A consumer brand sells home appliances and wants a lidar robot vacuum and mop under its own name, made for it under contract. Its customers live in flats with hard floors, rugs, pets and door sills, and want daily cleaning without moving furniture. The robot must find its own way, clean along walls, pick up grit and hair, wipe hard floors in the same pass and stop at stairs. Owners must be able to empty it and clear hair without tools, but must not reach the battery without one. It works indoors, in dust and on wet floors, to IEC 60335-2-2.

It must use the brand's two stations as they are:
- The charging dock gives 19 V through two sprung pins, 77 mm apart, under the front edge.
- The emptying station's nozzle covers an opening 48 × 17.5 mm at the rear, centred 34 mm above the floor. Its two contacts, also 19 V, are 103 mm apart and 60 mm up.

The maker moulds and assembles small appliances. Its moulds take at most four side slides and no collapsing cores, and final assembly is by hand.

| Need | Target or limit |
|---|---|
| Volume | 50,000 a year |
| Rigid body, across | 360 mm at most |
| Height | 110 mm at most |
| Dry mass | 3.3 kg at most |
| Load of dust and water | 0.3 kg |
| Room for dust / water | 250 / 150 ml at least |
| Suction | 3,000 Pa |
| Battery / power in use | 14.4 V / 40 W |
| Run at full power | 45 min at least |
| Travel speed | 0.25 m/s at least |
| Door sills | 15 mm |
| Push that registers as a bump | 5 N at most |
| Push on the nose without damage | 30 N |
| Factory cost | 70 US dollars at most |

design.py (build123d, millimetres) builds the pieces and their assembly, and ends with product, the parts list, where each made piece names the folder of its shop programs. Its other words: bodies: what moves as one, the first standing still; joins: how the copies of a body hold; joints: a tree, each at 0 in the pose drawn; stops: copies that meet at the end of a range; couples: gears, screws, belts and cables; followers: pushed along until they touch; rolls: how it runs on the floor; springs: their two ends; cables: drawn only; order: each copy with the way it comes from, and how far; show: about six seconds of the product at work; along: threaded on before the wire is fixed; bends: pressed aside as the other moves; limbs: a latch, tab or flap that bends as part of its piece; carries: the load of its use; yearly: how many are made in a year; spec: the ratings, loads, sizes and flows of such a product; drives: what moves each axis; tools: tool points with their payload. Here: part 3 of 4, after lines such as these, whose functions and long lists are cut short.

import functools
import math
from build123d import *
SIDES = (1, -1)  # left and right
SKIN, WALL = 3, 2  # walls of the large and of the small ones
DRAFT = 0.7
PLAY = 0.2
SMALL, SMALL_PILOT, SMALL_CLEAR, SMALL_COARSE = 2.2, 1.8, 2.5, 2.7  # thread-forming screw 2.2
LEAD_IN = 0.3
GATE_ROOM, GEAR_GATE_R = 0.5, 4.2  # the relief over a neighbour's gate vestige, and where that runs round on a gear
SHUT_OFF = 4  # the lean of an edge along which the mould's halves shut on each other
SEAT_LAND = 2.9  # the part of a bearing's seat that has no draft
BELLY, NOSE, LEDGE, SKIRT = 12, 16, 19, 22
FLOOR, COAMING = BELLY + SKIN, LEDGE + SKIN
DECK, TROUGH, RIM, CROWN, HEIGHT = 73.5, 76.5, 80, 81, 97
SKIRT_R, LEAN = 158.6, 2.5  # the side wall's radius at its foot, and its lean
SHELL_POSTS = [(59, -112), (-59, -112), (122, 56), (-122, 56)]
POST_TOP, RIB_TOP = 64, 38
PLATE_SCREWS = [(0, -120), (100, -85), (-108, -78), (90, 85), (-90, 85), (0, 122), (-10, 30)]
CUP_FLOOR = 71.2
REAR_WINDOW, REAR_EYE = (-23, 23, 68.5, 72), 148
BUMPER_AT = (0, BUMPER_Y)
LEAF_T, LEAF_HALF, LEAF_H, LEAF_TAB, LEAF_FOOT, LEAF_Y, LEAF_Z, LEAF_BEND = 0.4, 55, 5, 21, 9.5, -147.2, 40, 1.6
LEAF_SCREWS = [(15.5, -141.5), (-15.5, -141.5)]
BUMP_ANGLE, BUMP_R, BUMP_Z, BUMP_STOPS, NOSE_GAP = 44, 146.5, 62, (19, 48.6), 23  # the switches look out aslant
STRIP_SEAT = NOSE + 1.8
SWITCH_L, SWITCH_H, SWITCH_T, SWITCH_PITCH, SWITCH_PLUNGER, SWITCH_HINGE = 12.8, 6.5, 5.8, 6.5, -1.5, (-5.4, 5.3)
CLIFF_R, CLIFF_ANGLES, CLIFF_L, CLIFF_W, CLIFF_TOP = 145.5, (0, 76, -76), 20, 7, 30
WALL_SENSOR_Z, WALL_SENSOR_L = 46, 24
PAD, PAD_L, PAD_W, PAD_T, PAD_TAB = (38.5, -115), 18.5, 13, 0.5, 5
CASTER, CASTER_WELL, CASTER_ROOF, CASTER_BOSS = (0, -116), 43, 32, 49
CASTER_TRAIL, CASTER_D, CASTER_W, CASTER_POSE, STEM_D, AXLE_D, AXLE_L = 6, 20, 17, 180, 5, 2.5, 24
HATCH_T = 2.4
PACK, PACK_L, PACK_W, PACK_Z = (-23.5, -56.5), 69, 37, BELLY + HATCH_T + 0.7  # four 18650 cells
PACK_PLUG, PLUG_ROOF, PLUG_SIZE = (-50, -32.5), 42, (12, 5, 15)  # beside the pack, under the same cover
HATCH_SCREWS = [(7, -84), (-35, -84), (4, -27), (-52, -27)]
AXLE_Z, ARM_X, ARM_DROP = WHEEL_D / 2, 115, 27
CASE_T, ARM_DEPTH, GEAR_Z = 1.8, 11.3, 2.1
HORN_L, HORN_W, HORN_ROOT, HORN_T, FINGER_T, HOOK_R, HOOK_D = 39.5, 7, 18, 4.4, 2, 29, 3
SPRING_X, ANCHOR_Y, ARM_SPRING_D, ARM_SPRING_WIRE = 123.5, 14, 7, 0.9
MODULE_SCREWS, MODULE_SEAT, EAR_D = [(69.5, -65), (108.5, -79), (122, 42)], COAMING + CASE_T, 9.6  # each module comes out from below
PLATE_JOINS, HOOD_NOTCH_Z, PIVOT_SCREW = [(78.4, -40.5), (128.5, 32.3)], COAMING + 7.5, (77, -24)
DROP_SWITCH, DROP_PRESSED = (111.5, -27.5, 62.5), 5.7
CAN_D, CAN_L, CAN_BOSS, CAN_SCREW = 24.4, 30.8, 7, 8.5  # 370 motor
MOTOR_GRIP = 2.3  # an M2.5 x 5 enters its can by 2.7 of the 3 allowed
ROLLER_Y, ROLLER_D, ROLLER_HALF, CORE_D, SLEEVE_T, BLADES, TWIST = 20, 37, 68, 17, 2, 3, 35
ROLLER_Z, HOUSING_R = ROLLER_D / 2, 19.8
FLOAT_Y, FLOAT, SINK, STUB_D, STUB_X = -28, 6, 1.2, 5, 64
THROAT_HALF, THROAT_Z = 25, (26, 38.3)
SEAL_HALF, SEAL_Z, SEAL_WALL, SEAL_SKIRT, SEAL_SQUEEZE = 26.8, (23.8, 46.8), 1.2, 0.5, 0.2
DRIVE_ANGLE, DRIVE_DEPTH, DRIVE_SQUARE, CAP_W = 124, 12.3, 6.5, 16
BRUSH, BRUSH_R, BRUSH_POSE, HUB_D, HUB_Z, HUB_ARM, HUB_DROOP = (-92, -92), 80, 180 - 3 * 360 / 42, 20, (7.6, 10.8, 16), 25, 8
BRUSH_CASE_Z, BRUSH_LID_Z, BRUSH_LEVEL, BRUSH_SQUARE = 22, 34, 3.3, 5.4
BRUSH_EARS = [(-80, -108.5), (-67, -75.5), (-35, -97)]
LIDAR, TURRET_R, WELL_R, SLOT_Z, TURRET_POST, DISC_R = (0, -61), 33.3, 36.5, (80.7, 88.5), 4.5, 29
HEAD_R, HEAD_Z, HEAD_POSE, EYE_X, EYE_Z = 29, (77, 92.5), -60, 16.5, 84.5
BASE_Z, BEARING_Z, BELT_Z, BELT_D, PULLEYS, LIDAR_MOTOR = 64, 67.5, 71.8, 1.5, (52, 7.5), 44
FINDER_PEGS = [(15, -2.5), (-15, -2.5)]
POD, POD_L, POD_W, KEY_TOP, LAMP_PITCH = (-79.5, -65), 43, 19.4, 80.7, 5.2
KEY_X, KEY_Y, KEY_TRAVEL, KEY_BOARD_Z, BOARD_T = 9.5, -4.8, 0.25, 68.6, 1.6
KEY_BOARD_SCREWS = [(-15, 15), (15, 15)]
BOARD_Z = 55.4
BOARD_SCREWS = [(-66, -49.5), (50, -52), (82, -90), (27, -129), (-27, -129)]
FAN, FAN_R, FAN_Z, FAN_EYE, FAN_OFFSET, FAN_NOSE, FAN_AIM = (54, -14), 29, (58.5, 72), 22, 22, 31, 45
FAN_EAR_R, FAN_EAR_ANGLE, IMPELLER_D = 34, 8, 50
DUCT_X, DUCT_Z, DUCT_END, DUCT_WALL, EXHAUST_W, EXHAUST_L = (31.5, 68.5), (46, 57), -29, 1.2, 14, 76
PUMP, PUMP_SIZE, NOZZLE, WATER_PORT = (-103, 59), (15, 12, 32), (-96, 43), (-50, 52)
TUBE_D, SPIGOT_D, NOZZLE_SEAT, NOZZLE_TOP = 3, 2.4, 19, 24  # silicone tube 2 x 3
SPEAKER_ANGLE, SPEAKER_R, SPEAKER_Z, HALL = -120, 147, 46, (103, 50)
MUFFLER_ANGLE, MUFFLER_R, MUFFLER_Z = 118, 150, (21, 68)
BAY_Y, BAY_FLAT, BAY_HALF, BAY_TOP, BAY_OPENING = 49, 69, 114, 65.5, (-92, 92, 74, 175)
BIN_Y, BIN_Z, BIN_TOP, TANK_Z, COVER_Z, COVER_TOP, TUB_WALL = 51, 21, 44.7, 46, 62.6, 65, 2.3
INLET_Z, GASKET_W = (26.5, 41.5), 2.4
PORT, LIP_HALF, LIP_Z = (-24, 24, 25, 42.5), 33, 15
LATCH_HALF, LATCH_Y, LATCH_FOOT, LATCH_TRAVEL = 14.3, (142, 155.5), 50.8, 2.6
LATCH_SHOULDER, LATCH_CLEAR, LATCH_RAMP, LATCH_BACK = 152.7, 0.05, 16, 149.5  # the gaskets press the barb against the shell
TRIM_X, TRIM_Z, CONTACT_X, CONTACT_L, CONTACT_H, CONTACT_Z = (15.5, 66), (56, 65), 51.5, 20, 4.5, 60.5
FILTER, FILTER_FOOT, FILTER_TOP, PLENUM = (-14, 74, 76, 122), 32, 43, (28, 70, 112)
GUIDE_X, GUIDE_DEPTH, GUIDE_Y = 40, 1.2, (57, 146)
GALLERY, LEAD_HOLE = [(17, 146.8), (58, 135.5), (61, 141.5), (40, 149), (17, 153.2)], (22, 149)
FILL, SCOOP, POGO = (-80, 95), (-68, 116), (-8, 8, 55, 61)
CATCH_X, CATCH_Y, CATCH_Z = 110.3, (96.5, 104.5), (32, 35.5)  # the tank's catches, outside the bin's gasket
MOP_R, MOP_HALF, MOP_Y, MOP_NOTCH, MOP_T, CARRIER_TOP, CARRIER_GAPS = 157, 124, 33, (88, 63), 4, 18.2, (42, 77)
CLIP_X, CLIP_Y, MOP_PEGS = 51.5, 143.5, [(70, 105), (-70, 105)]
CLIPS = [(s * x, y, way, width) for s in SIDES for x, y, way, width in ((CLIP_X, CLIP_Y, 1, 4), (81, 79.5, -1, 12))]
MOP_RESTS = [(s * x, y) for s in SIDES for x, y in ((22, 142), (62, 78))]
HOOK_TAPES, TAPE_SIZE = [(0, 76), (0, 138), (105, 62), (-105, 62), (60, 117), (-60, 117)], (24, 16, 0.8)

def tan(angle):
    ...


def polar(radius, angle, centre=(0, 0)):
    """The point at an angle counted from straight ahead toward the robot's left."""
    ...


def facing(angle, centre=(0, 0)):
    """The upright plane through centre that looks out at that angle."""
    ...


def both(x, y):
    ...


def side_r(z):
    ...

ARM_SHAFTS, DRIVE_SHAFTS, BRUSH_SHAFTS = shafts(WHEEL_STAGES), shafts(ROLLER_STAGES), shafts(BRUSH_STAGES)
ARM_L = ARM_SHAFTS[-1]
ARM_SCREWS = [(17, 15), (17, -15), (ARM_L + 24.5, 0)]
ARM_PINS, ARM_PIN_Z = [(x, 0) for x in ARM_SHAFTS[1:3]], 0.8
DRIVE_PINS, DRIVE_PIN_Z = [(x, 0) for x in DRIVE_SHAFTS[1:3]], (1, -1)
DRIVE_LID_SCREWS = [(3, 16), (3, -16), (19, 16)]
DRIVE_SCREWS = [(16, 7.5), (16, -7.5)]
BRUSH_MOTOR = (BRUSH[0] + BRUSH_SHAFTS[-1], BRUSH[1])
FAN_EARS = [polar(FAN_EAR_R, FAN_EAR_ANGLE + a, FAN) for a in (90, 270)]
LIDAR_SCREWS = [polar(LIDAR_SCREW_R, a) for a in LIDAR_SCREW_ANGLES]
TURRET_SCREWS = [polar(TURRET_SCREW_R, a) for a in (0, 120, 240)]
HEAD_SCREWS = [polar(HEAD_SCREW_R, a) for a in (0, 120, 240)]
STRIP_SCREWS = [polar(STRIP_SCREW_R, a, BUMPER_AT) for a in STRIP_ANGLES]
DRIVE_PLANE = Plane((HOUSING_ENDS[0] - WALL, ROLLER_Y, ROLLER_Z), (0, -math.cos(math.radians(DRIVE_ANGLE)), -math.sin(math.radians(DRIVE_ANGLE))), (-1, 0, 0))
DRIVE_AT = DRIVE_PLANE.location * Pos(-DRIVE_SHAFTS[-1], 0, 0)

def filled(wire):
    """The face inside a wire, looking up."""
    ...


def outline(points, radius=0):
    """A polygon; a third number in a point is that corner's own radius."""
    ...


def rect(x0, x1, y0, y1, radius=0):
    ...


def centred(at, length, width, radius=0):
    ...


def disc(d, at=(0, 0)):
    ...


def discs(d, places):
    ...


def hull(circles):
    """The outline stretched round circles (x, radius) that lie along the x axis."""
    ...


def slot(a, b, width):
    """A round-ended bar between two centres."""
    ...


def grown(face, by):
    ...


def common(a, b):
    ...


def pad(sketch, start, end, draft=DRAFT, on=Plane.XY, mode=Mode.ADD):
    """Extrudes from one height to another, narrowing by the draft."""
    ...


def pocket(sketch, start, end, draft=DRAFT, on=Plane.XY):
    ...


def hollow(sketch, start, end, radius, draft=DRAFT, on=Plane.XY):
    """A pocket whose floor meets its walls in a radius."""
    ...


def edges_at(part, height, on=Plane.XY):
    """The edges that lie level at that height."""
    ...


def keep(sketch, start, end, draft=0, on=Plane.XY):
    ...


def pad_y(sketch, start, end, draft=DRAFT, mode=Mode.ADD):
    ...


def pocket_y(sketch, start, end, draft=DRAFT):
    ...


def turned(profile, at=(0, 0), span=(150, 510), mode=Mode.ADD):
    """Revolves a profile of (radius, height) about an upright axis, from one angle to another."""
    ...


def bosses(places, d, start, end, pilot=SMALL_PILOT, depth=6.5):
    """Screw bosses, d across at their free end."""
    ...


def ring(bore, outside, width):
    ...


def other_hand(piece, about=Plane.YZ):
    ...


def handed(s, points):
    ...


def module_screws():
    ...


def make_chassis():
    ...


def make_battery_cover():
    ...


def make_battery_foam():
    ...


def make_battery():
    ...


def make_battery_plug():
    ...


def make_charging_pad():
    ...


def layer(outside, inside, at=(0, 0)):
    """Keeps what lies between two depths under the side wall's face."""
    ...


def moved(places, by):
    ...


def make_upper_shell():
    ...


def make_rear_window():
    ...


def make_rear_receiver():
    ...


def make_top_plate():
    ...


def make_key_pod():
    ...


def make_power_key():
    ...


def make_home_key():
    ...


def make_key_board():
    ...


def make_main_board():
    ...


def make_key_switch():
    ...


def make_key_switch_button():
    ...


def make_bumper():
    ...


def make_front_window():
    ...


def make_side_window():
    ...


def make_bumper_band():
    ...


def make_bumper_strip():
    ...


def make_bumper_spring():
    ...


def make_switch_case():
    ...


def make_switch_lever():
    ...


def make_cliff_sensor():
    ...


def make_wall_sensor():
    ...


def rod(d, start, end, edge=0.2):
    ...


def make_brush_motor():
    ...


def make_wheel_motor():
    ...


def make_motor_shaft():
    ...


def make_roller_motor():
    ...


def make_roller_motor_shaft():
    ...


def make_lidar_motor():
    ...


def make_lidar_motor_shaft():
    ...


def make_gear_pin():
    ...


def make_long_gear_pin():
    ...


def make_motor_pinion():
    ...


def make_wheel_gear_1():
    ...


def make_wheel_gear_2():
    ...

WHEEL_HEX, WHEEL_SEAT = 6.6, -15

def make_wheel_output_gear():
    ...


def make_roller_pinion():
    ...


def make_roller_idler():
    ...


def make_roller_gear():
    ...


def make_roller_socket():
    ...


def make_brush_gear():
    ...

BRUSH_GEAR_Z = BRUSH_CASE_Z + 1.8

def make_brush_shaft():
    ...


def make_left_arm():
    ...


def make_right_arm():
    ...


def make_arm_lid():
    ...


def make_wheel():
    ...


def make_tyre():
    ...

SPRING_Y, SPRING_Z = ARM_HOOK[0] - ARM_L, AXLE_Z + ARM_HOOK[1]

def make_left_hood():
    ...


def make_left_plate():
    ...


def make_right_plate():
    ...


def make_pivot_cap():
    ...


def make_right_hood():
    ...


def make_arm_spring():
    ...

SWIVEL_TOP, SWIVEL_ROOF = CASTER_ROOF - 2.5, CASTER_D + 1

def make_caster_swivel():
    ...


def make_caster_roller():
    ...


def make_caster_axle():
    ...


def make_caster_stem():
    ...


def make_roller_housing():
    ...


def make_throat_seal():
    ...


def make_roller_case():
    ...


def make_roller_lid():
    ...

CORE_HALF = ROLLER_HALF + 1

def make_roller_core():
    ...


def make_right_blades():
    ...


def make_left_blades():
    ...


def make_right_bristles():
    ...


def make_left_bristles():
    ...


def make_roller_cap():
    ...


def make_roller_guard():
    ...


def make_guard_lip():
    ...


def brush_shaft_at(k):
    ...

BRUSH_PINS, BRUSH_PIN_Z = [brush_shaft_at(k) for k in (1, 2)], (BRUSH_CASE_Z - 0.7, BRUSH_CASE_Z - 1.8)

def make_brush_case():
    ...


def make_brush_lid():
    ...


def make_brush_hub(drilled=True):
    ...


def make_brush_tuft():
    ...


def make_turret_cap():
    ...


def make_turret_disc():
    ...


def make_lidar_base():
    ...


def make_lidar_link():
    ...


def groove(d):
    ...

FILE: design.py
def make_lidar_rotor():
    seat, rim = BEARING_Z + 7, PULLEYS[0] / 2
    with BuildPart() as rotor:
        turned([(5.4, HEAD_Z[0]), (HEAD_R, HEAD_Z[0]), (HEAD_R - 0.05, seat + 0.7), (rim + 1.05, seat + 0.7, 0.9), *groove(PULLEYS[0])[::-1], (rim + 1, 70), (rim - 1.8, 70), (rim - 1.9, seat + 0.7, 0.8), (18, seat + 0.7, 0.8), (17.8, BEARING_Z), (16.2, BEARING_Z), (15.96, seat - SEAT_LAND), (15.96, seat), (14.6, seat), (14.6, seat + 0.7), (5.4, seat + 0.7)])
        pad([Rot(0, 0, k * 24) * centred((0, -25.2), 5.2 if k else 2.6, 1.4) for k in range(15)], 70, 67.2, 1)  # vanes for the light barrier
        pocket(discs(SMALL_CLEAR, HEAD_SCREWS), seat, HEAD_Z[0], 0)
        pad(discs(2.52, FINDER_PEGS), HEAD_Z[0], HEAD_Z[0] + 2.9, 0)  # these clock the range finder to the vanes
        chamfer(rotor.edges().group_by(Axis.Z)[-1], LEAD_IN)
        for s in SIDES:  # the second is a diamond pin, free along the line between them
            pocket(outline(moved(handed(s, [(0.75, 0), (0.05, 2.2), (2, 2.2), (2, -2.2), (0.05, -2.2)]), FINDER_PEGS[1])), HEAD_Z[0], HEAD_Z[0] + 3, 0)
    return rotor.part


def make_lidar_pulley():
    r = PULLEYS[1] / 2 + 1
    with BuildPart() as pulley:
        turned([(0.98, 67), (2.8, 67), (2.9, BELT_Z - 2), (r, BELT_Z - 2), *groove(PULLEYS[1]), (r, BELT_Z + 2), (0.98, BELT_Z + 2)])
    return pulley.part


def make_lidar_belt():
    path = hull([(0, PULLEYS[0] / 2), (LIDAR_MOTOR, PULLEYS[1] / 2)]).outer_wire()
    with BuildPart() as belt:
        sweep(Plane(path @ 0, z_dir=path % 0) * disc(BELT_D), path)
    return belt.part


def eyes():
    return [slot((s * (EYE_X - 2.2), EYE_Z), (s * (EYE_X + 2.2), EYE_Z), 8.6) for s in SIDES]


def make_lidar_head():
    low, high = HEAD_Z
    with BuildPart() as head:
        turned([(HEAD_R, low), (HEAD_R - 0.3, high, 1.2), (0, high), (0, high - 1.5), (HEAD_R - 1.8, high - 1.5, 0.8), (HEAD_R - 1.5, low)])
        bosses(HEAD_SCREWS, 4.6, high - 1, low)
        pocket(eyes(), HEAD_R, 10, 0.6, facing(0))
        pocket(disc(4.6, (0, EYE_Z + 2.5)), HEAD_R - 0.7, 40, 0, facing(0))
    return head.part


def make_range_finder():
    with BuildPart() as unit:
        pad(outline([(-22, -8), (22, -8), (22, 3), (12, 6), (10, 22), (-10, 22), (-12, 6), (-22, 3)]), HEAD_Z[0], HEAD_Z[0] + 1.6, 0)
        pad(rect(-22, 22, -8, 3), HEAD_Z[0], HEAD_Z[1] - 1.5, 0)
        pad(disc(9.8), HEAD_Z[0], BEARING_Z + 7.2, 0)  # pick-up coil
        pad(disc(6, (EYE_X, EYE_Z)), 8, 17, 0, facing(0))  # laser
        pad(disc(8, (-EYE_X, EYE_Z)), 8, 16, 0, facing(0))  # lens
        pocket(discs(2.5, FINDER_PEGS), HEAD_Z[0], HEAD_Z[0] + 3.5, 0)
    return unit.part


# Air and water

FAN_AT = Pos(*FAN) * Rot(0, 0, FAN_AIM)
NOSE_MID = (FAN_OFFSET, sum(FAN_Z) / 2)


def fan_ear_places():
    return [polar(FAN_EAR_R, FAN_EAR_ANGLE + a - FAN_AIM) for a in (90, 270)]


def make_fan():
    low, high = FAN_Z
    with BuildPart() as fan:
        pad(disc(2 * FAN_R), low, high, 0)
        pad(exhaust_section(0), 0, FAN_NOSE + 4, 0, Plane.YZ)
        pad(disc(34), high, high + 5.5, 0)  # motor and driver
        pad([slot(at, (at[0] * 0.8, at[1] * 0.8), 8.4) for at in fan_ear_places()], low + 1, low + 3, 0)
        pocket(disc(2 * FAN_R - 2.4), low + 2.2, high - 1.2, 0)
        pocket(centred(NOSE_MID, EXHAUST_W - 2, high - low - 3.5), 0, FAN_NOSE + 4, 0, Plane.YZ)
        pocket([disc(FAN_EYE)] + discs(4.4, fan_ear_places()), low, low + 3, 0)
        pocket(disc(3.04), high - 1.2, high + 4, 0)
    return fan.part


def make_impeller():
    low, high = FAN_Z[0] + 2.7, FAN_Z[1] - 1.7
    with BuildPart() as impeller:
        pad(disc(IMPELLER_D), high - 1, high, 0)
        pad([Rot(0, 0, k * 40) * slot((10, 0), (20, 14), 1) for k in range(9)], low, high - 1, 0)
        pad(disc(3), high, high + 5.5, 0)
    return impeller.part


def make_fan_grommet():
    with BuildPart() as grommet:
        turned([(1.2, 0), (3.2, 0), (3.2, 1), (2.2, 1), (2.2, 3), (3.2, 3), (3.2, 4), (1.2, 4)])
    return grommet.part


def make_fan_gasket():
    return ring(FAN_EYE, FAN_EYE + 7, 3)


DUCT_MOUTH, DUCT_FLANGE = BAY_Y - 0.05, BAY_Y - 2.9


def duct_bore(out=0):
    return grown(rect(*DUCT_X, *DUCT_Z, 2.4), out - DUCT_WALL)


def make_suction_duct():
    with BuildPart() as duct:
        for end, top in ((DUCT_END, DUCT_Z[1]), (DUCT_MOUTH, DUCT_Z[1] + 1)):  # the mouth has a wider rim, for the container's gasket
            pad_y(rect(*DUCT_X, DUCT_Z[0], top, 2.4), DUCT_FLANGE, end, 0.55)
        pad_y(rect(DUCT_X[0] - 2, DUCT_X[1] + 2, DUCT_Z[0] - 0.5, DUCT_Z[1] + 1.2, 3), DUCT_FLANGE - 1.7, DUCT_FLANGE, 0)  # lies against the bay's wall
        hollow(duct_bore(), -DUCT_MOUTH, -DUCT_END - DUCT_WALL, DUCT_WALL / 2, 0.55, Plane.XZ)
        pocket(disc(FAN_EYE - 1.5, FAN), DUCT_Z[1], DUCT_Z[1] - 3, 0)
    return duct.part


def exhaust_section(out):
    return centred(NOSE_MID, EXHAUST_W + 2 * out, FAN_Z[1] - FAN_Z[0] - 1.5 + 2 * out, 0.6 + out)


def make_exhaust_duct():
    with BuildPart() as duct:
        pad(exhaust_section(1.9), FAN_NOSE + EXHAUST_L, FAN_NOSE, 0.55, Plane.YZ)
        pocket(exhaust_section(0.8), FAN_NOSE + EXHAUST_L, FAN_NOSE, 0.55, Plane.YZ)
    return duct.part


def make_exhaust_foam():
    with BuildPart() as foam:
        pad(rect(-22, 22, *MUFFLER_Z, 2), 0, 6, 0)  # stands clear of the duct, in front of the left vents
    return foam.part


def make_pump():
    with BuildPart() as pump:
        pad(centred((0, 0), *PUMP_SIZE[:2], 1.5), 0, PUMP_SIZE[2], 0)
        pad(discs(SPIGOT_D, both(4, 0)), PUMP_SIZE[2], PUMP_SIZE[2] + 5, 0)
        pocket(discs(1.4, both(4, 0)), PUMP_SIZE[2] + 5, PUMP_SIZE[2] - 2, 0)
    return pump.part


def make_water_socket():
    with BuildPart() as socket:  # its z runs forward from the bay's wall
        turned([(1.75, -0.6), (2.1, -1.4), (4.5, -1.4), (4.5, 0), (3.55, 0), (3.55, 2), (4.2, 2), (2.6, 11), (SPIGOT_D / 2 - 0.1, 11), (SPIGOT_D / 2 - 0.1, 6), (1.75, 5)])
    return socket.part


def make_tank_valve():
    with BuildPart() as valve:
        turned([(0.7, -10), (SPIGOT_D / 2, -10), (SPIGOT_D / 2, -5), (2.95, -5), (2.95, 0), (3.8, 0), (3.8, 0.8), (2, 0.8), (2, 6), (1.6, 7), (1, 7)])
    return valve.part


def make_hose_coupler():
    r = SPIGOT_D / 2
    with BuildPart() as coupler:
        turned([(0.7, -4.5), (r - LEAD_IN, -4.5), (r, -4), (r, 0), (2.2, 0), (2.2, 1), (r, 1), (r, 5), (r - LEAD_IN, 5.5), (0.7, 5.5)])
    return coupler.part


def make_spring_contacts():
    with BuildPart() as block:
        pad_y(grown(rect(*POGO), -0.1), BAY_Y - 6, BAY_Y - 0.4, 0)
        pad_y(grown(rect(*POGO), 1.2), BAY_Y - 0.4, BAY_Y + 0.3, 0)
        pad_y(discs(1.8, [(x, sum(POGO[2:]) / 2) for x in (-5, 0, 5)]), BAY_Y - 0.5, BIN_Y - 0.9, 0)
        for s in SIDES:  # latches
            pad(outline([(s * (POGO[1] - 0.5), BAY_Y - 2.75), (s * (POGO[1] + 0.4), BAY_Y - 2.75), (s * (POGO[1] - 0.5), BAY_Y - 6)]), POGO[2] + 1.5, POGO[3] - 1.5, 0)
    return block.part


def make_contact_plate():
    with BuildPart() as plate:
        pad_y(rect(*POGO), BIN_Y - 0.9, BIN_Y + 0.1, 0)
    return plate.part


def make_speaker():
    with BuildPart() as speaker:
        turned([(0, -5), (6.75, -5), (6.75, -2.6), (11, -2.6), (14, -0.6), (14, 0), (12, 0), (5, -1.5), (0, -0.8)])
    return speaker.part


def make_hall_switch():
    with BuildPart() as switch:
        pad(centred((0, 0), 12, 8, 0.5), 0, 2.5, 0)
    return switch.part


def frame(opening, width, thickness):
    with BuildPart() as gasket:
        pad(grown(opening, width), 0, thickness, 0)
        pocket(opening, 0, thickness, 0)
    return gasket.part


def inlet():
    return rect(-THROAT_HALF, THROAT_HALF, *INLET_Z, 2)


def outlet():
    return rect(DUCT_X[0] + 1.2, DUCT_X[1] - 3, TANK_Z + 2.1, DUCT_Z[1] - 0.4, 1)


def make_inlet_gasket():
    return frame(rect(-SEAL_HALF + 1, SEAL_HALF - 1, SEAL_Z[0] + 0.6, SEAL_Z[1] - 0.6, 2), GASKET_W, 3.2)


def make_outlet_gasket():
    return frame(outlet(), GASKET_W, 3.1)


# Container


def tub(low, high, inset=0, lean=1):
    """The container's shape between two heights: outside (lean 1, narrowing upward) or a hollow (lean -1)."""
    with BuildPart() as part:
        start, end = (low, high)[::lean]
        pad(bin_plan(inset), start, end, 0.6)
        r = side_r(start) - 0.6 - inset
        turned([(0, start), (r, start), (r - abs(high - low) * tan(LEAN if lean > 0 else DRAFT), end), (0, end)], span=(0, 360), mode=Mode.INTERSECT)
    return part.part


def bin_plan(inset=0):
    half = BAY_HALF - 0.7
    plan = outline([(-BAY_FLAT, BIN_Y), (BAY_FLAT, BIN_Y), (half, BIN_Y + half - BAY_FLAT), (half, 175), (-half, 175), (-half, BIN_Y + half - BAY_FLAT)])
    return grown(plan, -inset) if inset else plan


PORT_FLOOR = 147


def port_opening():
    return rect(PORT[0] + 3.5, PORT[1] - 3.5, PORT[2] + 2.5, PORT[3] - 5, 1)


def catch_window():
    return rect(CATCH_Y[0] + 1.7, CATCH_Y[1] - 1.7, *CATCH_Z)


def clip(profile, x, y, way, width):
    """One of the hooks between bin and mop carrier; their ramps of 50 degrees let go at 0.8 N for each mm of width."""
    root = profile[0][1]
    with BuildPart() as hook:
        pad(outline([(y + way * out, z) for out, z in profile]), x - width / 2, x + width / 2, 0, Plane.YZ)
        keep(centred((x, y), width, 10), root, max((z for _, z in profile), key=lambda z: abs(z - root)), DRAFT)
    return hook.part


def make_dust_bin():
    with BuildPart() as bin_:
        add(tub(BIN_Z, BIN_TOP))
        with BuildPart(mode=Mode.SUBTRACT) as room:
            add(tub(BIN_Z + TUB_WALL, BIN_TOP, TUB_WALL, -1))
            keep(rect(TUB_WALL - CATCH_X, CATCH_X - TUB_WALL, 0, 170), BIN_TOP, BIN_Z, 0.6)
            pocket(rect(PORT[0] - 2, PORT[1] + 2, PORT_FLOOR - 1.8, 170), BIN_Z, PORT[3] + 1.6)
            fillet(edges_at(room, BIN_Z + TUB_WALL), 1.5)
        pocket_y(rect(*PORT, 1), 170, PORT_FLOOR, 0.55)  # the emptying port
        pocket_y(port_opening(), PORT_FLOOR, PORT_FLOOR - 3, 0)
        turned([(SKIRT_R - 0.6, BIN_Z), (SKIRT_R - 0.8, LIP_Z), (SKIRT_R - 2.4, LIP_Z), (SKIRT_R - 2.6, BIN_Z)], span=[180 + s * math.degrees(math.asin(LIP_HALF / SKIRT_R)) for s in (-1, 1)])  # finger lip
        pocket_y(inlet(), BIN_Y - 1, BIN_Y + 4, 0)
        for s in SIDES:
            pocket(rect(s * CATCH_X, s * 120, 80, CATCH_Y[1] + 1.5), BIN_TOP, BIN_Z, 0.6)  # room for the tank's tab, and for a fingernail under it
            barb = [(-0.5, CATCH_Z[0] + 0.05), (1.1, CATCH_Z[0] + 0.05), (1.1, CATCH_Z[0] + 0.7), (-0.5, CATCH_Z[1] + 0.2)]
            pad_y(outline([(s * (CATCH_X + out), z) for out, z in barb]), CATCH_Y[0] + 2, CATCH_Y[1] - 2, 0)
        for at in CLIPS:
            add(clip([(-2, BIN_Z), (0, BIN_Z), (0, 16.8), (0.7, 16.2), (0.7, 15.9), (-0.3, 14.5), (-1.8, 14.5)], *at))
        pad(discs(8.4, MOP_PEGS), BIN_Z, BIN_Z - 2.5, 0)
        pocket(discs(5.3, MOP_PEGS), BIN_Z - 2.5, BIN_Z, 0)
    return bin_.part


def make_port_flap():
    with BuildPart() as flap:
        pad(grown(rect(*PORT, 2), -0.7), 0, 1, 0)
    return flap.part


def make_inlet_flap():
    with BuildPart() as flap:
        pad(rect(-THROAT_HALF - 1.5, THROAT_HALF + 1.5, INLET_Z[0] - 1.5, BIN_TOP - 0.3, 1.5), 0, 0.5, 0)
    return flap.part


def make_bin_gasket():
    rim = lambda inset: common(common(bin_plan(inset), disc(2 * (side_r(BIN_TOP) - 0.6 - inset))), rect(inset - CATCH_X, CATCH_X - inset, 0, 170))
    with BuildPart() as gasket:  # closed-cell foam, squeezed by 28% with 16 N
        pad(rim(0.3), 0, 1.8, 0)
        pocket(rim(TUB_WALL), 0, 1.8, 0)
    return gasket.part


TANK_FLOOR, LATCH_SPRING = TANK_Z + 2, (0, LATCH_Y[0] + 3.6)
CONTACT_ANGLE = 180 - math.degrees(math.asin(CONTACT_X / side_r(CONTACT_Z)))
CONTACT_T, CONTACT_TAIL, CONTACT_TAIL_W, CONTACT_R = 0.5, 5, 2.2, side_r(CONTACT_Z) + 0.5


def plenum(out=0):
    x0, x1, rear = PLENUM
    front = BIN_Y + TUB_WALL - out / 2
    return outline([(DUCT_X[0] + 0.5 - out, front), (DUCT_X[1] - 2.5 + 2 * out, front), (x1 + out, front + 9), (x1 + out, rear + out), (x0 - out, rear + out), (x0 - out, front + 9)])


def water_room():
    with BuildPart() as room:
        add(tub(TANK_FLOOR, COVER_Z, TUB_WALL, -1))
        pocket(plenum(1.6), TANK_Z, COVER_Z)
        pocket(rect(-LATCH_HALF - 2, LATCH_HALF + 2, LATCH_Y[0] - 5.2, 170), TANK_Z, COVER_Z)
        pocket([outline(handed(s, [(10, 146.6), (59.3, 132.9), (76, 166), (10, 166)])) for s in SIDES], TANK_Z, COVER_Z)
        fillet(edges_at(room, TANK_FLOOR), WALL / 2)
    return room.part


WELD_W, WELD_H, WELD_AT = 0.7, 0.3, 0.8  # the bead, and its distance from the water


def weld_bead(height, crest):
    """A ridge under the tank's cover, all round the water; crest is its width at the tip."""
    edge = filled(water_room().faces().sort_by(Axis.Z)[-1].outer_wire()).outer_wire()
    with BuildPart() as bead:
        for s, mode in ((1, Mode.ADD), (-1, Mode.SUBTRACT)):
            loft([Pos(0, 0, z) * filled(edge.offset_2d(WELD_AT + s * width / 2)) for z, width in ((0, WELD_W), (-height, crest))], ruled=True, mode=mode)
    return bead.part


def contact_slot(s):
    return centred((s * (CONTACT_X - CONTACT_L / 2 + 0.3), CONTACT_Z), 3, 2.6)


def make_water_tank():
    with BuildPart() as tank:
        add(tub(TANK_Z, COVER_Z))
        add(water_room(), mode=Mode.SUBTRACT)
        hollow([outline([(s * x, y) for x, y in GALLERY]) for s in SIDES], COVER_Z, TANK_FLOOR, WALL / 2)  # dry rooms for the contacts' leads
        pocket(rect(-LATCH_HALF - 0.4, LATCH_HALF + 0.4, LATCH_Y[0] - 3.5, 170), COVER_Z, TANK_FLOOR)
        pocket(disc(4, (0, LATCH_SHOULDER)), TANK_FLOOR, TANK_FLOOR - GATE_ROOM, 0)  # clears the latch's gate
        pad(disc(3.4, LATCH_SPRING), TANK_FLOOR, TANK_FLOOR + 7)
        pad([rect(s * (LATCH_HALF - 2.6), s * (LATCH_HALF + 1), LATCH_SHOULDER + 0.05, LATCH_Y[1] - 0.1) for s in SIDES], TANK_FLOOR, COVER_Z, 0.5)  # guides over the latch's whole height
        pad([rect(s * 8, s * (LATCH_HALF + 1), LATCH_Y[0] - 1.8, LATCH_Y[0] - 0.05) for s in SIDES], TANK_FLOOR, COVER_Z, 0.5)
        pocket(plenum(), COVER_Z, TANK_FLOOR)
        pad(grown(rect(*FILTER), 1.5), TANK_Z, FILTER_FOOT, 0.5)
        fillet(edges_at(tank, TANK_Z).filter_by(lambda edge: grown(rect(*FILTER), 2).is_inside([*edge.center()][:2])), WALL / 2)
        pocket(grown(rect(*FILTER), 0.1), FILTER_FOOT, FILTER_TOP, 0.5)
        hollow(grown(rect(*FILTER), -1.2), FILTER_TOP, TANK_Z, WALL / 2, 0)  # the air gathers over the filter
        pocket(rect(PLENUM[0] + 0.5, PLENUM[1] - 0.5, FILTER[2] + 1.5, PLENUM[2] - 0.5), TANK_Z, TANK_FLOOR, 0)
        pocket_y([outlet(), disc(6, WATER_PORT)], BIN_Y - 1, BIN_Y + 3, 0)
        for s in SIDES:
            pocket_y(contact_slot(s), 160, 146, 0)
            pad(rect(s * (CATCH_X + 0.25), s * (CATCH_X + 2.05), *CATCH_Y), TANK_Z, CATCH_Z[0] - 3, 0.55)  # a tab that is lifted off its barb to empty the bin
            pocket(catch_window(), s * CATCH_X, s * BAY_HALF, 0, Plane.YZ)
        pad([centred((x, BIN_Y + TUB_WALL + 1), 14, 1.6) for x in (-45, 45)] + [Rot(0, 0, a) * centred((0, -side_r(BIN_TOP) + TUB_WALL + 1.8), 10, 1.6) for a in (150, 210)], TANK_Z, TANK_Z - 3, 0)  # lips that locate it on the bin
        add(weld_bead(WELD_H, WELD_W), mode=Mode.SUBTRACT)  # the weld's groove
    return tank.part

def make_tank_cover(welded=True):
    with BuildPart() as cover:
        add(tub(COVER_Z, COVER_TOP, 0.2))
        pocket(rect(-LATCH_HALF - 0.4, LATCH_HALF + 0.4, LATCH_Y[0] - PLAY, LATCH_SHOULDER + PLAY), COVER_Z, COVER_TOP, 0)
        pocket(rect(-LATCH_HALF + 2.5, LATCH_HALF - 2.5, LATCH_SHOULDER, 170), COVER_Z, COVER_TOP, 0)
        add(weld_bead(WELD_H, WELD_W) if welded else weld_bead(1.75 * WELD_H, 0.1))  # moulded as an energy director, it melts down into the tank's groove
        for s in SIDES:  # grooves for the shell's rails, with a flared mouth
            half = [(3, BIN_Y - 1), (0.95, BIN_Y + 9), (0.95, GUIDE_Y[1] + 1.5)]
            pocket(outline([(s * GUIDE_X + x, y) for x, y in half] + [(s * GUIDE_X - x, y) for x, y in half[::-1]]), COVER_TOP, COVER_TOP - GUIDE_DEPTH, 0)
        pad(disc(21, FILL), COVER_Z, COVER_Z - 2, 0)
        pad(disc(19, SCOOP), COVER_Z, COVER_TOP - 6.2, 20)
        pocket(disc(17, SCOOP), COVER_TOP, COVER_TOP - 4.4, 20)  # a fingertip gets under the plug's tab here
        pad([centred((x, BIN_Y + TUB_WALL + 0.9), 14, 1.4) for x in (-25, 18)] + [centred((s * (BAY_HALF - TUB_WALL - 1.6), 101), 1.4, 6) for s in SIDES], COVER_Z, COVER_Z - 1.5, 0)  # lips that locate it for welding
        pocket(plug_flange(0.3), COVER_TOP, COVER_TOP - 0.9, 0)
        pocket(disc(18, FILL), COVER_Z - 2, COVER_TOP, 0)
        pocket(discs(3, both(*LEAD_HOLE)), COVER_Z, COVER_TOP, 0)
        pocket([slot((s * LEAD_HOLE[0], LEAD_HOLE[1]), (s * 4, BIN_Y - 2), 2.2) for s in SIDES], COVER_TOP, COVER_TOP - 1.1, 0)  # the leads lie in these, sealed at both ends with silicone
        pocket([centred((s * 4.3, BIN_Y), 2.2, 2) for s in SIDES], COVER_Z, COVER_TOP, 0)
    return cover.part


FILM_L, FILM_ANGLE = 93, math.degrees(math.atan2(LEAD_HOLE[0] - 4, LEAD_HOLE[1] - BIN_Y + 2))


def make_lead_film():
    with BuildPart() as film:  # self-adhesive, it keeps water out of a lead's groove and its hole
        pad(slot((0, 0), (0, -FILM_L), 7), 0, 0.2, 0)
    return film.part


def plug_flange(out=0):
    return Pos(*FILL) * Rot(0, 0, 60) * hull([(0, 12 + out), (16, 6 + out)])


def make_fill_plug():
    with BuildPart() as plug:
        pad(plug_flange(), COVER_TOP - 0.9, COVER_TOP + 0.1, 0)
        pad(disc(18.7, FILL), COVER_TOP - 0.9, COVER_Z - 3, 1)
        pocket([disc(14.4, FILL)], COVER_Z - 3, COVER_TOP - 1.4, 1)
        pocket(disc(1.3, FILL), COVER_Z, COVER_TOP + 1, 0)  # vent
    return plug.part


def make_contact_trim_left():
    r = (TRIM_Z[1] - TRIM_Z[0]) / 2 - 0.2
    with BuildPart() as trim:
        pad_y(outline([(TRIM_X[0], TRIM_Z[0]), (TRIM_X[1], TRIM_Z[0], r), (TRIM_X[1], TRIM_Z[1], r), (TRIM_X[0], TRIM_Z[1])]), 120, 170, 0)
        layer(-0.5, 0.6)
        pocket_y(contact_slot(1), 160, 146, 0)
    return trim.part


def make_contact_trim_right():
    return other_hand(make_contact_trim_left())


def contact_face():
    return rect(1.5 - CONTACT_L / 2, CONTACT_L / 2, -CONTACT_H / 2, CONTACT_H / 2, CONTACT_H / 2 - 0.25)


def make_rear_contact():
    half, bend = CONTACT_L / 2, CONTACT_T
    with BuildPart() as contact:
        pad_y(outline([(-half + 2, 0), (-half + CONTACT_T, 0, bend), (-half + CONTACT_T, -CONTACT_TAIL), (-half, -CONTACT_TAIL), (-half, CONTACT_T, bend + CONTACT_T), (-half + 2, CONTACT_T)]), -CONTACT_TAIL_W / 2, CONTACT_TAIL_W / 2, 0)
        pad(contact_face(), 0, CONTACT_T, 0)
    return contact.part


LATCH_BARB = side_r(COVER_TOP + LATCH_TRAVEL) - SKIN - LATCH_CLEAR  # its radius


def finger_recess():
    return rect(-LATCH_HALF + 4, LATCH_HALF - 4, LATCH_FOOT + 1.6, COVER_TOP - 1.6, 1)


LATCH_ROOF = COVER_TOP - 2


def latch_hollows():
    """They open forward; the middle one, which is open below too, holds the spring under the barb."""
    return [rect(-2.6, 2.6, LATCH_FOOT - 1, LATCH_ROOF)] + [rect(s * 4.6, s * (LATCH_HALF - 2.4), LATCH_FOOT + 1.6, LATCH_ROOF, 0.8) for s in SIDES]


def make_latch():
    front, rear = LATCH_Y
    tip, crest = COVER_TOP + LATCH_TRAVEL, LATCH_BARB - 1
    with BuildPart() as latch:
        pad_y(rect(-LATCH_HALF, LATCH_HALF, LATCH_FOOT, COVER_TOP, 1.5), LATCH_SHOULDER, front, 0.5)
        pad_y(rect(-LATCH_HALF + 2.8, LATCH_HALF - 2.8, LATCH_FOOT, COVER_TOP, 1.5), LATCH_SHOULDER, rear + 0.8, 0.5)
        hollow(finger_recess(), -rear - 0.8, -LATCH_BACK, 0.7, on=Plane.XZ)  # finger recess
        with BuildPart():
            pad(outline([(rear, COVER_TOP - 0.3), (rear, tip), (crest, tip), (crest - (LATCH_TRAVEL + 0.1) / tan(LATCH_RAMP), COVER_TOP - 0.1), (crest - (LATCH_TRAVEL + 0.1) / tan(LATCH_RAMP), COVER_TOP - 0.3)]), -6, 6, 0, Plane.YZ)
            pad_y(rect(-6, 6, COVER_Z, HEIGHT), rear, front, mode=Mode.INTERSECT)
            keep(disc(2 * LATCH_BARB), COVER_Z, HEIGHT)
        hollow(latch_hollows(), -front, 1.3 - LATCH_BACK, 0.5, 0.5, Plane.XZ)
        pad_y([rect(s * 2.7, s * 4.5, COVER_Z - 4, COVER_Z) for s in SIDES], front, front - 2.6, 0)  # tails that stop under the cover
    return latch.part


LATCH_SPRING_L, LATCH_SPRING_D, LATCH_SPRING_WIRE = LATCH_ROOF - TANK_FLOOR, 4.5, 0.45


def make_latch_spring():
    return ring(LATCH_SPRING_D - 2 * LATCH_SPRING_WIRE, LATCH_SPRING_D, LATCH_SPRING_L)


def make_hepa_filter():
    x0, x1, y0, y1 = FILTER
    with BuildPart() as hepa:
        pad(rect(*FILTER), FILTER_FOOT + 3.5, FILTER_TOP, 0)
        pocket([rect(x - 0.6, x + 0.6, y0 + 2, y1 - 2) for x in range(x0 + 3, x1 - 2, 3)], FILTER_TOP, FILTER_FOOT + 4.2, 0)  # pleats
    return hepa.part


def make_foam_filter():
    with BuildPart() as foam:
        pad(rect(*FILTER, 1), 0, 2, 0)
    return foam.part


def make_filter_grid():
    x0, x1, y0, y1 = FILTER
    with BuildPart() as grid:
        pad(grown(rect(*FILTER), 1.5), FILTER_FOOT - 1.2, FILTER_FOOT, 0)
        pad(grown(rect(*FILTER), 0.35), FILTER_FOOT, FILTER_FOOT + 1.5, 0)  # a soft rim, squeezed into its box
        pocket([centred((x0 + (x1 - x0) * (i + 0.5) / 5, y0 + (y1 - y0) * (j + 0.5) / 3), 15, 12.8, 1) for i in range(5) for j in range(3)], FILTER_FOOT - 1.2, FILTER_FOOT + 1.5, 0)
    return grid.part


# Mop


def mop_plan(out=0):
    x, y = MOP_NOTCH
    half = [(x - out / 2, y - out / 2, 4), (x - out / 2, MOP_Y - out / 2, 4), (MOP_HALF + out, MOP_Y - out / 2, 5), (MOP_HALF + out, 175)]
    plan = outline(half + [(-p[0], *p[1:]) for p in half[::-1]])
    return common(plan, disc(2 * MOP_R + 2 * out))


CARRIER_Z, GUTTER_Y, DRIP_X = MOP_T + 2.5, (68, 88, 96), (-78, -26, 26, 78)


def gutter(width):
    """It forks twice, so that the water's way to each of the four holes is equally long."""
    (feed, fork, drip), middle = GUTTER_Y, sum(DRIP_X[2:]) / 2
    runs = [(NOZZLE, (NOZZLE[0], feed)), ((NOZZLE[0], feed), (0, feed)), ((0, feed), (0, fork)), both(middle, fork)]
    runs += [run for s in SIDES for run in (((s * middle, fork), (s * middle, drip)), ((s * DRIP_X[2], drip), (s * DRIP_X[3], drip)))]
    return [centred(((a[0] + b[0]) / 2, (a[1] + b[1]) / 2), abs(a[0] - b[0]) + width, abs(a[1] - b[1]) + width) for a, b in runs] + [disc(width + 6, NOZZLE)]


BARB_Z = 16.18  # where a hook's stem meets its barb
STEM_FOOT = 0.75 + (BARB_Z - CARRIER_Z) * tan(SHUT_OFF)


def clip_window(x, y, way, width):
    return rect(x - width / 2 - 1, x + width / 2 + 1, y - way * 0.8, y + way * STEM_FOOT)


def make_mop_carrier():
    with BuildPart() as carrier:
        turned([(MOP_R - SKIN, CARRIER_Z), (MOP_R, CARRIER_Z), (MOP_R - 0.2, CARRIER_TOP), (MOP_R - SKIN + 0.2, CARRIER_TOP)], span=(128.2, 231.8))
        pad(mop_plan(), MOP_T, CARRIER_Z, 0)
        pocket(rect(-LIP_HALF - 0.8, LIP_HALF + 0.8, 140, 170), CARRIER_TOP, LIP_Z - 0.5)
        for s in SIDES:
            a, b = CARRIER_GAPS
            pocket(rect(s * a, s * b, 126, 170), CARRIER_TOP, CARRIER_Z, 0.6)
            pocket(outline([(s * (a + 0.2), 142), (s * (CLIP_X - 3.5), 142), (s * (CLIP_X - 3.5), CLIP_Y + 3), (s * (CLIP_X + 3.5), CLIP_Y + 3), (s * (CLIP_X + 3.5), 136), (s * (b - 0.2), 126), (s * (b - 0.2), 170), (s * (a + 0.2), 170)]), CARRIER_Z, MOP_T, 0)
        for at in CLIPS:
            pocket(clip_window(*at), MOP_T, CARRIER_Z, 0)
            add(clip([(STEM_FOOT, CARRIER_Z), (STEM_FOOT + 1.35, CARRIER_Z), (2, CARRIER_TOP + 1), (1.2, CARRIER_TOP + 1), (0.15, 17.4), (0.15, 16.69), (0.75, BARB_Z)], *at))
        # On top
        pad(discs(5.4, MOP_PEGS + MOP_RESTS), CARRIER_Z, BIN_Z)  # a push on a wing tips it about the rearmost, far from the front hooks
        pocket(discs(2.6, MOP_PEGS + MOP_RESTS), BIN_Z, CARRIER_Z)
        pad([*gutter(4.8), disc(9, HALL)], CARRIER_Z, CARRIER_Z + 3, 0)
        pocket([*gutter(2.4), disc(6.1, HALL)], CARRIER_Z + 3, CARRIER_Z, 0)
        pocket(discs(1.2, [(x, GUTTER_Y[2]) for x in DRIP_X]), MOP_T, CARRIER_Z, 0)
        pocket([centred(at, TAPE_SIZE[0] + 0.4, TAPE_SIZE[1] + 0.4) for at in HOOK_TAPES], MOP_T, MOP_T + 0.5, 0)
    return carrier.part


def make_mop_pad():
    with BuildPart() as cloth:
        pad(mop_plan(-0.5), 0, MOP_T + 0.5, 0)  # thicker than its room, so that it presses on the floor
    return cloth.part


def make_hook_tape():
    with BuildPart() as tape:  # its hooks reach into the pad's looped back
        pad(centred((0, 0), *TAPE_SIZE[:2]), 0, -TAPE_SIZE[2], 0)
    return tape.part


def make_mop_magnet():
    return rod(6, 0, 3)


# Where things sit

FLIP = Rot(180, 0, 0)
ARM_AT = {s: Plane((s * ARM_X, -ARM_L, AXLE_Z), (0, 1, 0), (s, 0, 0)).location for s in SIDES}
AXLE_AT = {s: ARM_AT[s] * Pos(ARM_L, 0, 0) for s in SIDES}
DROP_AT = {s: Plane((s * DROP_SWITCH[0], DROP_SWITCH[1], DROP_SWITCH[2] + (s > 0) * SWITCH_T), (s, 0, 0), (0, 0, -s)).location for s in SIDES}
BUMP_AT = {s: Rot(0, 0, s * BUMP_ANGLE) * Plane((0, -BUMP_R, BUMP_Z + (s > 0) * SWITCH_T), (s, 0, 0), (0, 0, -s)).location for s in SIDES}
PIVOT_CAP_AT = [Plane((s * PIVOT_SCREW[0], PIVOT_SCREW[1], MODULE_SEAT + WALL), (s * (STUB_X + 1.8 - PIVOT_SCREW[0]), FLOAT_Y - PIVOT_SCREW[1], 0), (0, 0, 1)).location for s in SIDES]
CASTER_AT = Pos(*CASTER) * Rot(0, 0, CASTER_POSE)
CASTER_AXLE_AT = CASTER_AT * Pos(0, CASTER_TRAIL, CASTER_D / 2) * Rot(0, 90, 0)
ROLLER_AT = Plane((0, ROLLER_Y, ROLLER_Z), DRIVE_PLANE.x_dir, DRIVE_PLANE.z_dir).location
BRUSH_AT = Pos(*BRUSH) * Rot(0, 0, BRUSH_POSE)
BRUSH_MOTOR_AT = Pos(*BRUSH_MOTOR, BRUSH_LID_Z + CASE_T) * FLIP
LIDAR_AT = Pos(*LIDAR)
HEAD_AT = LIDAR_AT * Rot(0, 0, HEAD_POSE)
LIDAR_MOTOR_AT = LIDAR_AT * Pos(0, LIDAR_MOTOR, BASE_Z) * Rot(0, 0, 90)
KEY_AT = [Pos(*POD, KEY_BOARD_Z + BOARD_T) * Pos(x, y) for x, y in both(KEY_X, KEY_Y)]
SPEAKER_AT = facing(SPEAKER_ANGLE).offset(SPEAKER_R).location * Pos(0, SPEAKER_Z) * Rot(0.6, 0, 0)


def upright(y):
    """The place of a flat piece that stands across the robot with its back at y."""
    return Plane.XZ.offset(-y).location


def down(places, z):
    return [Pos(*at, z) for at in places]


def up(places, z):
    return [Pos(*at, z) * FLIP for at in places]


def on(place, locations):
    return [place * at for at in locations]


# Screws by what they hold, in the order in which they are numbered. Those in plastic form their own thread, which locks them;
# the wheels' carry no torque, which a hexagon takes.
SCREWS = {
    "Small screw": {
        "left lid": on(ARM_AT[1], down(ARM_SCREWS, ARM_DEPTH + CASE_T)),
        "right lid": on(ARM_AT[-1], down(ARM_SCREWS, ARM_DEPTH + CASE_T)),
        "left plate": up(PLATE_JOINS, COAMING - 2.6),
        "right plate": up(handed(-1, PLATE_JOINS), COAMING - 2.6),
        "roller case": on(DRIVE_AT, down(DRIVE_SCREWS, WALL)),
        "roller lid": on(DRIVE_AT, down(DRIVE_LID_SCREWS, DRIVE_DEPTH + CASE_T)),
        "head": on(HEAD_AT, up(HEAD_SCREWS, BEARING_Z + 7.7)),
        "turret": on(LIDAR_AT, up(TURRET_SCREWS, BASE_Z)),
        "lidar": on(LIDAR_AT, up(LIDAR_SCREWS, BASE_Z)),
        "key board": up(moved(KEY_BOARD_SCREWS, POD), KEY_BOARD_Z),
        "plate": up(PLATE_SCREWS, CUP_FLOOR - 1.5),
        "board": down(BOARD_SCREWS, BOARD_Z + BOARD_T),
        "leaf": down(LEAF_SCREWS, LEAF_Z + LEAF_T),
        "battery": up(HATCH_SCREWS, BELLY + HATCH_T - 1),
    },
    "Long screw": {"strip": up(STRIP_SCREWS, STRIP_SEAT), "brush case": down(BRUSH_EARS, BRUSH_LID_Z + CASE_T), "fan": down(FAN_EARS, FAN_Z[0] + 4)},
    "Large screw": {
        "left wheel": on(AXLE_AT[1], up([(0, 0)], WHEEL_SEAT)),
        "right wheel": on(AXLE_AT[-1], up([(0, 0)], WHEEL_SEAT)),
        "modules": up(module_screws(), COAMING - CASE_T),
        "pivots": up(both(*PIVOT_SCREW), MODULE_SEAT - 1),
        "shell": up(SHELL_POSTS, POST_TOP - WALL),
    },
    "Motor screw": {
        "left motor": on(ARM_AT[1], down([(0, CAN_SCREW), (0, -CAN_SCREW)], MOTOR_GRIP)),
        "right motor": on(ARM_AT[-1], down([(0, CAN_SCREW), (0, -CAN_SCREW)], MOTOR_GRIP)),
        "roller motor": on(DRIVE_AT, down([(0, 8), (0, -8)], MOTOR_GRIP)),
        "brush motor": on(BRUSH_MOTOR_AT, down([(0, CAN_SCREW), (0, -CAN_SCREW)], MOTOR_GRIP)),
    },
    "Lidar motor screw": {"lidar motor": on(LIDAR_MOTOR_AT, down([(0, CAN_SCREW), (0, -CAN_SCREW)], WALL))},
}


def screw_places(kind):
    return [at for places in SCREWS[kind].values() for at in places]


def screws(job):
    """The names of the screws that do one job."""
    for kind, jobs in SCREWS.items():
        if job in jobs:
            first = sum(len(jobs[j]) for j in list(jobs)[: list(jobs).index(job)]) + 1
            return copies(kind, len(jobs[job]), first)


def copies(name, count, first=1):
    return [f"{name}-{k}" for k in range(first, first + count)]


def each(piece, places):
    return [at * piece for at in places]


def point(place, x=0, y=0, z=0):
    return list((place * Pos(x, y, z)).position)


if __name__ == "__main__":
    pinion, motor_shaft, brush_gear, switch_case = make_motor_pinion(), make_motor_shaft(), make_brush_gear(), make_switch_case()
    arms, axles = ARM_AT.values(), AXLE_AT.values()
    assembly = Compound(children=[
        Pos() * make_chassis(),  # Chassis-1
        Pos() * make_upper_shell(),  # Upper shell-1
        Pos() * make_rear_window(),  # Rear window-1
        Pos(0, REAR_EYE, DECK) * make_rear_receiver(),  # Rear receiver-1
        Pos() * make_top_plate(),  # Top plate-1
        Pos(*POD) * make_key_pod(),  # Key pod-1
        Pos(*POD) * make_power_key(),  # Power key-1
        Pos(*POD) * make_home_key(),  # Home key-1
        Pos(*POD, KEY_BOARD_Z) * make_key_board(),  # Key board-1
        *each(make_key_switch(), KEY_AT),  # Key switch
        *each(make_key_switch_button(), KEY_AT),  # Key switch button
        Pos(0, 0, BOARD_Z) * make_main_board(),  # Main board-1
        Pos(*PACK, PACK_Z) * make_battery(),  # Battery-1
        Pos(*PACK_PLUG, PLUG_ROOF) * make_battery_plug(),  # Battery plug-1
        Pos(*PACK, BELLY + HATCH_T) * make_battery_foam(),  # Battery foam-1
        Pos() * make_battery_cover(),  # Battery cover-1
        *each(make_charging_pad(), down(both(*PAD), NOSE - PAD_T)),  # Charging pad
        *each(make_cliff_sensor(), [Rot(0, 0, a) * Pos(0, -CLIFF_R, LEDGE + 1.2) for a in CLIFF_ANGLES]),  # Cliff sensor
        Rot(0, 0, CLIFF_ANGLES[2]) * Pos(0, -CLIFF_R, WALL_SENSOR_Z) * make_wall_sensor(),  # Wall sensor-1
        SPEAKER_AT * make_speaker(),  # Speaker-1
        Pos() * make_bumper(),  # Bumper-1
        Pos(*BUMPER_AT) * make_front_window(),  # Front window-1
        Pos(*BUMPER_AT) * make_side_window(),  # Side window-1
        Pos(*BUMPER_AT) * make_bumper_band(),  # Bumper band-1
        Pos() * make_bumper_strip(),  # Bumper strip-1
        Pos(0, LEAF_Y, LEAF_Z) * make_bumper_spring(),  # Bumper leaf spring-1
        *each(switch_case, BUMP_AT.values()),  # Bumper switch
        *each(make_switch_lever(), BUMP_AT.values()),  # Bumper switch lever
        Pos() * make_left_hood(),  # Left wheel hood-1
        Pos() * make_right_hood(),  # Right wheel hood-1
        Pos() * make_left_plate(),  # Left wheel plate-1
        Pos() * make_right_plate(),  # Right wheel plate-1
        *each(make_pivot_cap(), PIVOT_CAP_AT),  # Pivot cap
        ARM_AT[1] * make_left_arm(),  # Left wheel arm-1
        ARM_AT[-1] * make_right_arm(),  # Right wheel arm-1
        *each(make_arm_lid(), arms),  # Arm lid
        *each(make_wheel_motor(), arms),  # Wheel motor
        *each(motor_shaft, arms),  # Wheel motor shaft
        *each(pinion, [at * Pos(0, 0, GEAR_Z) for at in arms] + [Pos(*BRUSH_MOTOR, BRUSH_LID_Z - 3.8) * Rot(0, 0, 180)]),  # Motor pinion
        *each(make_wheel_gear_1(), [at * Pos(ARM_SHAFTS[1], 0, GEAR_Z - 0.1) for at in arms]),  # First wheel gear
        *each(make_wheel_gear_2(), [at * Pos(ARM_SHAFTS[2], 0, GEAR_Z - 0.1) for at in arms]),  # Second wheel gear
        *each(make_wheel_output_gear(), axles),  # Wheel output gear
        *each(ring(8, 10.6, 5), [at * Pos(0, 0, -5) for at in axles]),  # Wheel bearing inner ring
        *each(ring(10.7, 16, 5), [at * Pos(0, 0, -5) for at in axles]),  # Wheel bearing outer ring
        *each(make_wheel(), axles),  # Wheel
        *each(make_tyre(), axles),  # Tyre
        *each(make_arm_spring(), [Pos(s * SPRING_X, SPRING_Y + HOOK_D / 2, SPRING_Z) * Rot(-90, 0, 0) for s in SIDES]),  # Arm spring
        *each(switch_case, DROP_AT.values()),  # Drop switch
        *each(make_switch_lever(), DROP_AT.values()),  # Drop switch lever
        CASTER_AT * make_caster_swivel(),  # Caster swivel-1
        CASTER_AXLE_AT * make_caster_roller(),  # Caster roller-1
        CASTER_AXLE_AT * Pos(0, 0, -AXLE_L / 2) * make_caster_axle(),  # Caster axle-1
        Pos(*CASTER, SWIVEL_ROOF) * make_caster_stem(),  # Caster stem-1
        Pos() * make_roller_housing(),  # Roller housing-1
        Pos() * make_throat_seal(),  # Throat seal-1
        DRIVE_AT * make_roller_case(),  # Roller gear case-1
        DRIVE_AT * make_roller_lid(),  # Roller gear lid-1
        DRIVE_AT * make_roller_motor(),  # Roller motor-1
        DRIVE_AT * make_roller_motor_shaft(),  # Roller motor shaft-1
        DRIVE_AT * Pos(0, 0, 7.4) * make_roller_pinion(),  # Roller pinion-1
        DRIVE_AT * Pos(DRIVE_SHAFTS[1], 0, 7.9) * make_roller_idler(),  # Roller idler-1
        DRIVE_AT * Pos(DRIVE_SHAFTS[2], 0, GEAR_Z) * make_roller_gear(),  # Roller gear-1
        DRIVE_AT * Pos(DRIVE_SHAFTS[3], 0, 0) * make_roller_socket(),  # Roller drive gear-1
        ROLLER_AT * make_roller_core(),  # Roller core-1
        ROLLER_AT * make_right_blades(),  # Right roller blades-1
        ROLLER_AT * FLIP * make_left_blades(),  # Left roller blades-1
        *each(make_right_bristles(), [ROLLER_AT * Rot(0, 0, (k + 0.5) * 360 / BLADES) for k in range(BLADES)]),  # Right bristle row
        *each(make_left_bristles(), [ROLLER_AT * FLIP * Rot(0, 0, (k + 0.5) * 360 / BLADES) for k in range(BLADES)]),  # Left bristle row
        ROLLER_AT * Pos(0, 0, -CORE_HALF) * ring(5, 7.6, 4),  # Roller bearing inner ring-1
        ROLLER_AT * Pos(0, 0, -CORE_HALF) * ring(7.7, 13, 4),  # Roller bearing outer ring-1
        Plane((0, ROLLER_Y, ROLLER_Z), (0, 1, 0), (-1, 0, 0)).location * make_roller_cap(),  # Roller end cap-1
        Pos() * make_roller_guard(),  # Roller guard-1
        Pos() * make_guard_lip(),  # Guard lip-1
        Pos() * make_brush_case(),  # Brush gear case-1
        Pos() * make_brush_lid(),  # Brush gear lid-1
        BRUSH_MOTOR_AT * make_brush_motor(),  # Brush motor-1
        BRUSH_MOTOR_AT * motor_shaft,  # Brush motor shaft-1
        *each(brush_gear, [Pos(*brush_shaft_at(k), BRUSH_GEAR_Z + (2 - k) * BRUSH_LEVEL) * Rot(0, 0, 180) for k in (1, 2)]),  # Brush gear
        BRUSH_AT * make_brush_shaft(),  # Brush output gear-1
        BRUSH_AT * make_brush_hub(),  # Side brush hub-1
        *each(make_brush_tuft(), [BRUSH_AT * Rot(0, 0, k * 120) for k in range(3)]),  # Side brush tuft
        *each(make_gear_pin(), [at for arm in arms for at in on(arm, down(ARM_PINS, ARM_PIN_Z))] + [DRIVE_AT * Pos(*DRIVE_PINS[0], DRIVE_PIN_Z[0])] + [Pos(*at, z) for at, z in zip(BRUSH_PINS, BRUSH_PIN_Z)]),  # Gear pin
        DRIVE_AT * Pos(*DRIVE_PINS[1], DRIVE_PIN_Z[1]) * make_long_gear_pin(),  # Long gear pin-1

        LIDAR_AT * make_turret_cap(),  # Turret cap-1
        LIDAR_AT * Pos(0, 0, HEIGHT - 1.2) * make_turret_disc(),  # Turret disc-1
        LIDAR_AT * make_lidar_base(),  # Lidar base-1
        LIDAR_AT * make_lidar_link(),  # Lidar link-1
        LIDAR_AT * Pos(0, 0, BEARING_Z) * ring(20, 23.8, 7),  # Lidar bearing inner ring-1
        LIDAR_AT * Pos(0, 0, BEARING_Z) * ring(23.9, 32, 7),  # Lidar bearing outer ring-1
        HEAD_AT * make_lidar_rotor(),  # Lidar rotor-1
        HEAD_AT * make_lidar_head(),  # Lidar head-1
        HEAD_AT * make_range_finder(),  # Range finder-1
        LIDAR_MOTOR_AT * make_lidar_motor(),  # Lidar motor-1
        LIDAR_MOTOR_AT * make_lidar_motor_shaft(),  # Lidar motor shaft-1
        LIDAR_AT * Pos(0, LIDAR_MOTOR) * make_lidar_pulley(),  # Lidar pulley-1
        LIDAR_AT * Pos(0, 0, BELT_Z) * Rot(0, 0, 90) * make_lidar_belt(),  # Lidar belt-1
        FAN_AT * make_fan(),  # Fan-1
        FAN_AT * make_impeller(),  # Fan impeller-1
        *each(make_fan_grommet(), down(FAN_EARS, FAN_Z[0])),  # Fan grommet
        Pos(*FAN, FAN_Z[0] - 2.1) * make_fan_gasket(),  # Fan gasket-1
        Pos() * make_suction_duct(),  # Suction duct-1
        FAN_AT * make_exhaust_duct(),  # Exhaust duct-1
        facing(MUFFLER_ANGLE).offset(MUFFLER_R - 6).location * make_exhaust_foam(),  # Exhaust foam-1
        Pos(*PUMP, FLOOR) * make_pump(),  # Water pump-1
        upright(BAY_Y - 0.4) * Pos(*WATER_PORT) * make_water_socket(),  # Water socket-1
        *each(make_hose_coupler(), [upright(BAY_Y - 11.4) * Pos(*WATER_PORT), Pos(*NOZZLE, NOZZLE_TOP)]),  # Hose coupler
        Pos() * make_spring_contacts(),  # Spring contacts-1
        Pos(*HALL, FLOOR) * make_hall_switch(),  # Hall switch-1
        Pos() * make_dust_bin(),  # Dust bin-1
        Pos(0, 0, BIN_TOP) * make_bin_gasket(),  # Bin gasket-1
        upright(PORT_FLOOR + 1) * make_port_flap(),  # Port flap-1
        upright(BIN_Y + TUB_WALL + 0.6) * make_inlet_flap(),  # Inlet flap-1
        upright(BIN_Y + 0.15) * make_inlet_gasket(),  # Inlet gasket-1
        upright(BIN_Y + 0.1) * make_outlet_gasket(),  # Outlet gasket-1
        Pos() * make_water_tank(),  # Water tank-1
        Pos() * make_tank_cover(),  # Tank cover-1
        *each(make_lead_film(), [Pos(s * LEAD_HOLE[0], LEAD_HOLE[1], COVER_TOP) * Rot(0, 0, -s * FILM_ANGLE) for s in SIDES]),  # Lead film
        Pos() * make_fill_plug(),  # Fill plug-1
        upright(BIN_Y + 0.05) * Pos(*WATER_PORT) * make_tank_valve(),  # Tank valve-1
        Pos() * make_contact_plate(),  # Contact plate-1
        Pos() * make_contact_trim_left(),  # Left contact trim-1
        Pos() * make_contact_trim_right(),  # Right contact trim-1
        *each(make_rear_contact(), [facing(s * CONTACT_ANGLE).offset(CONTACT_R).location * Pos(0, CONTACT_Z) * Rot(-LEAN, 0, 90 + 90 * s) for s in SIDES]),  # Rear contact
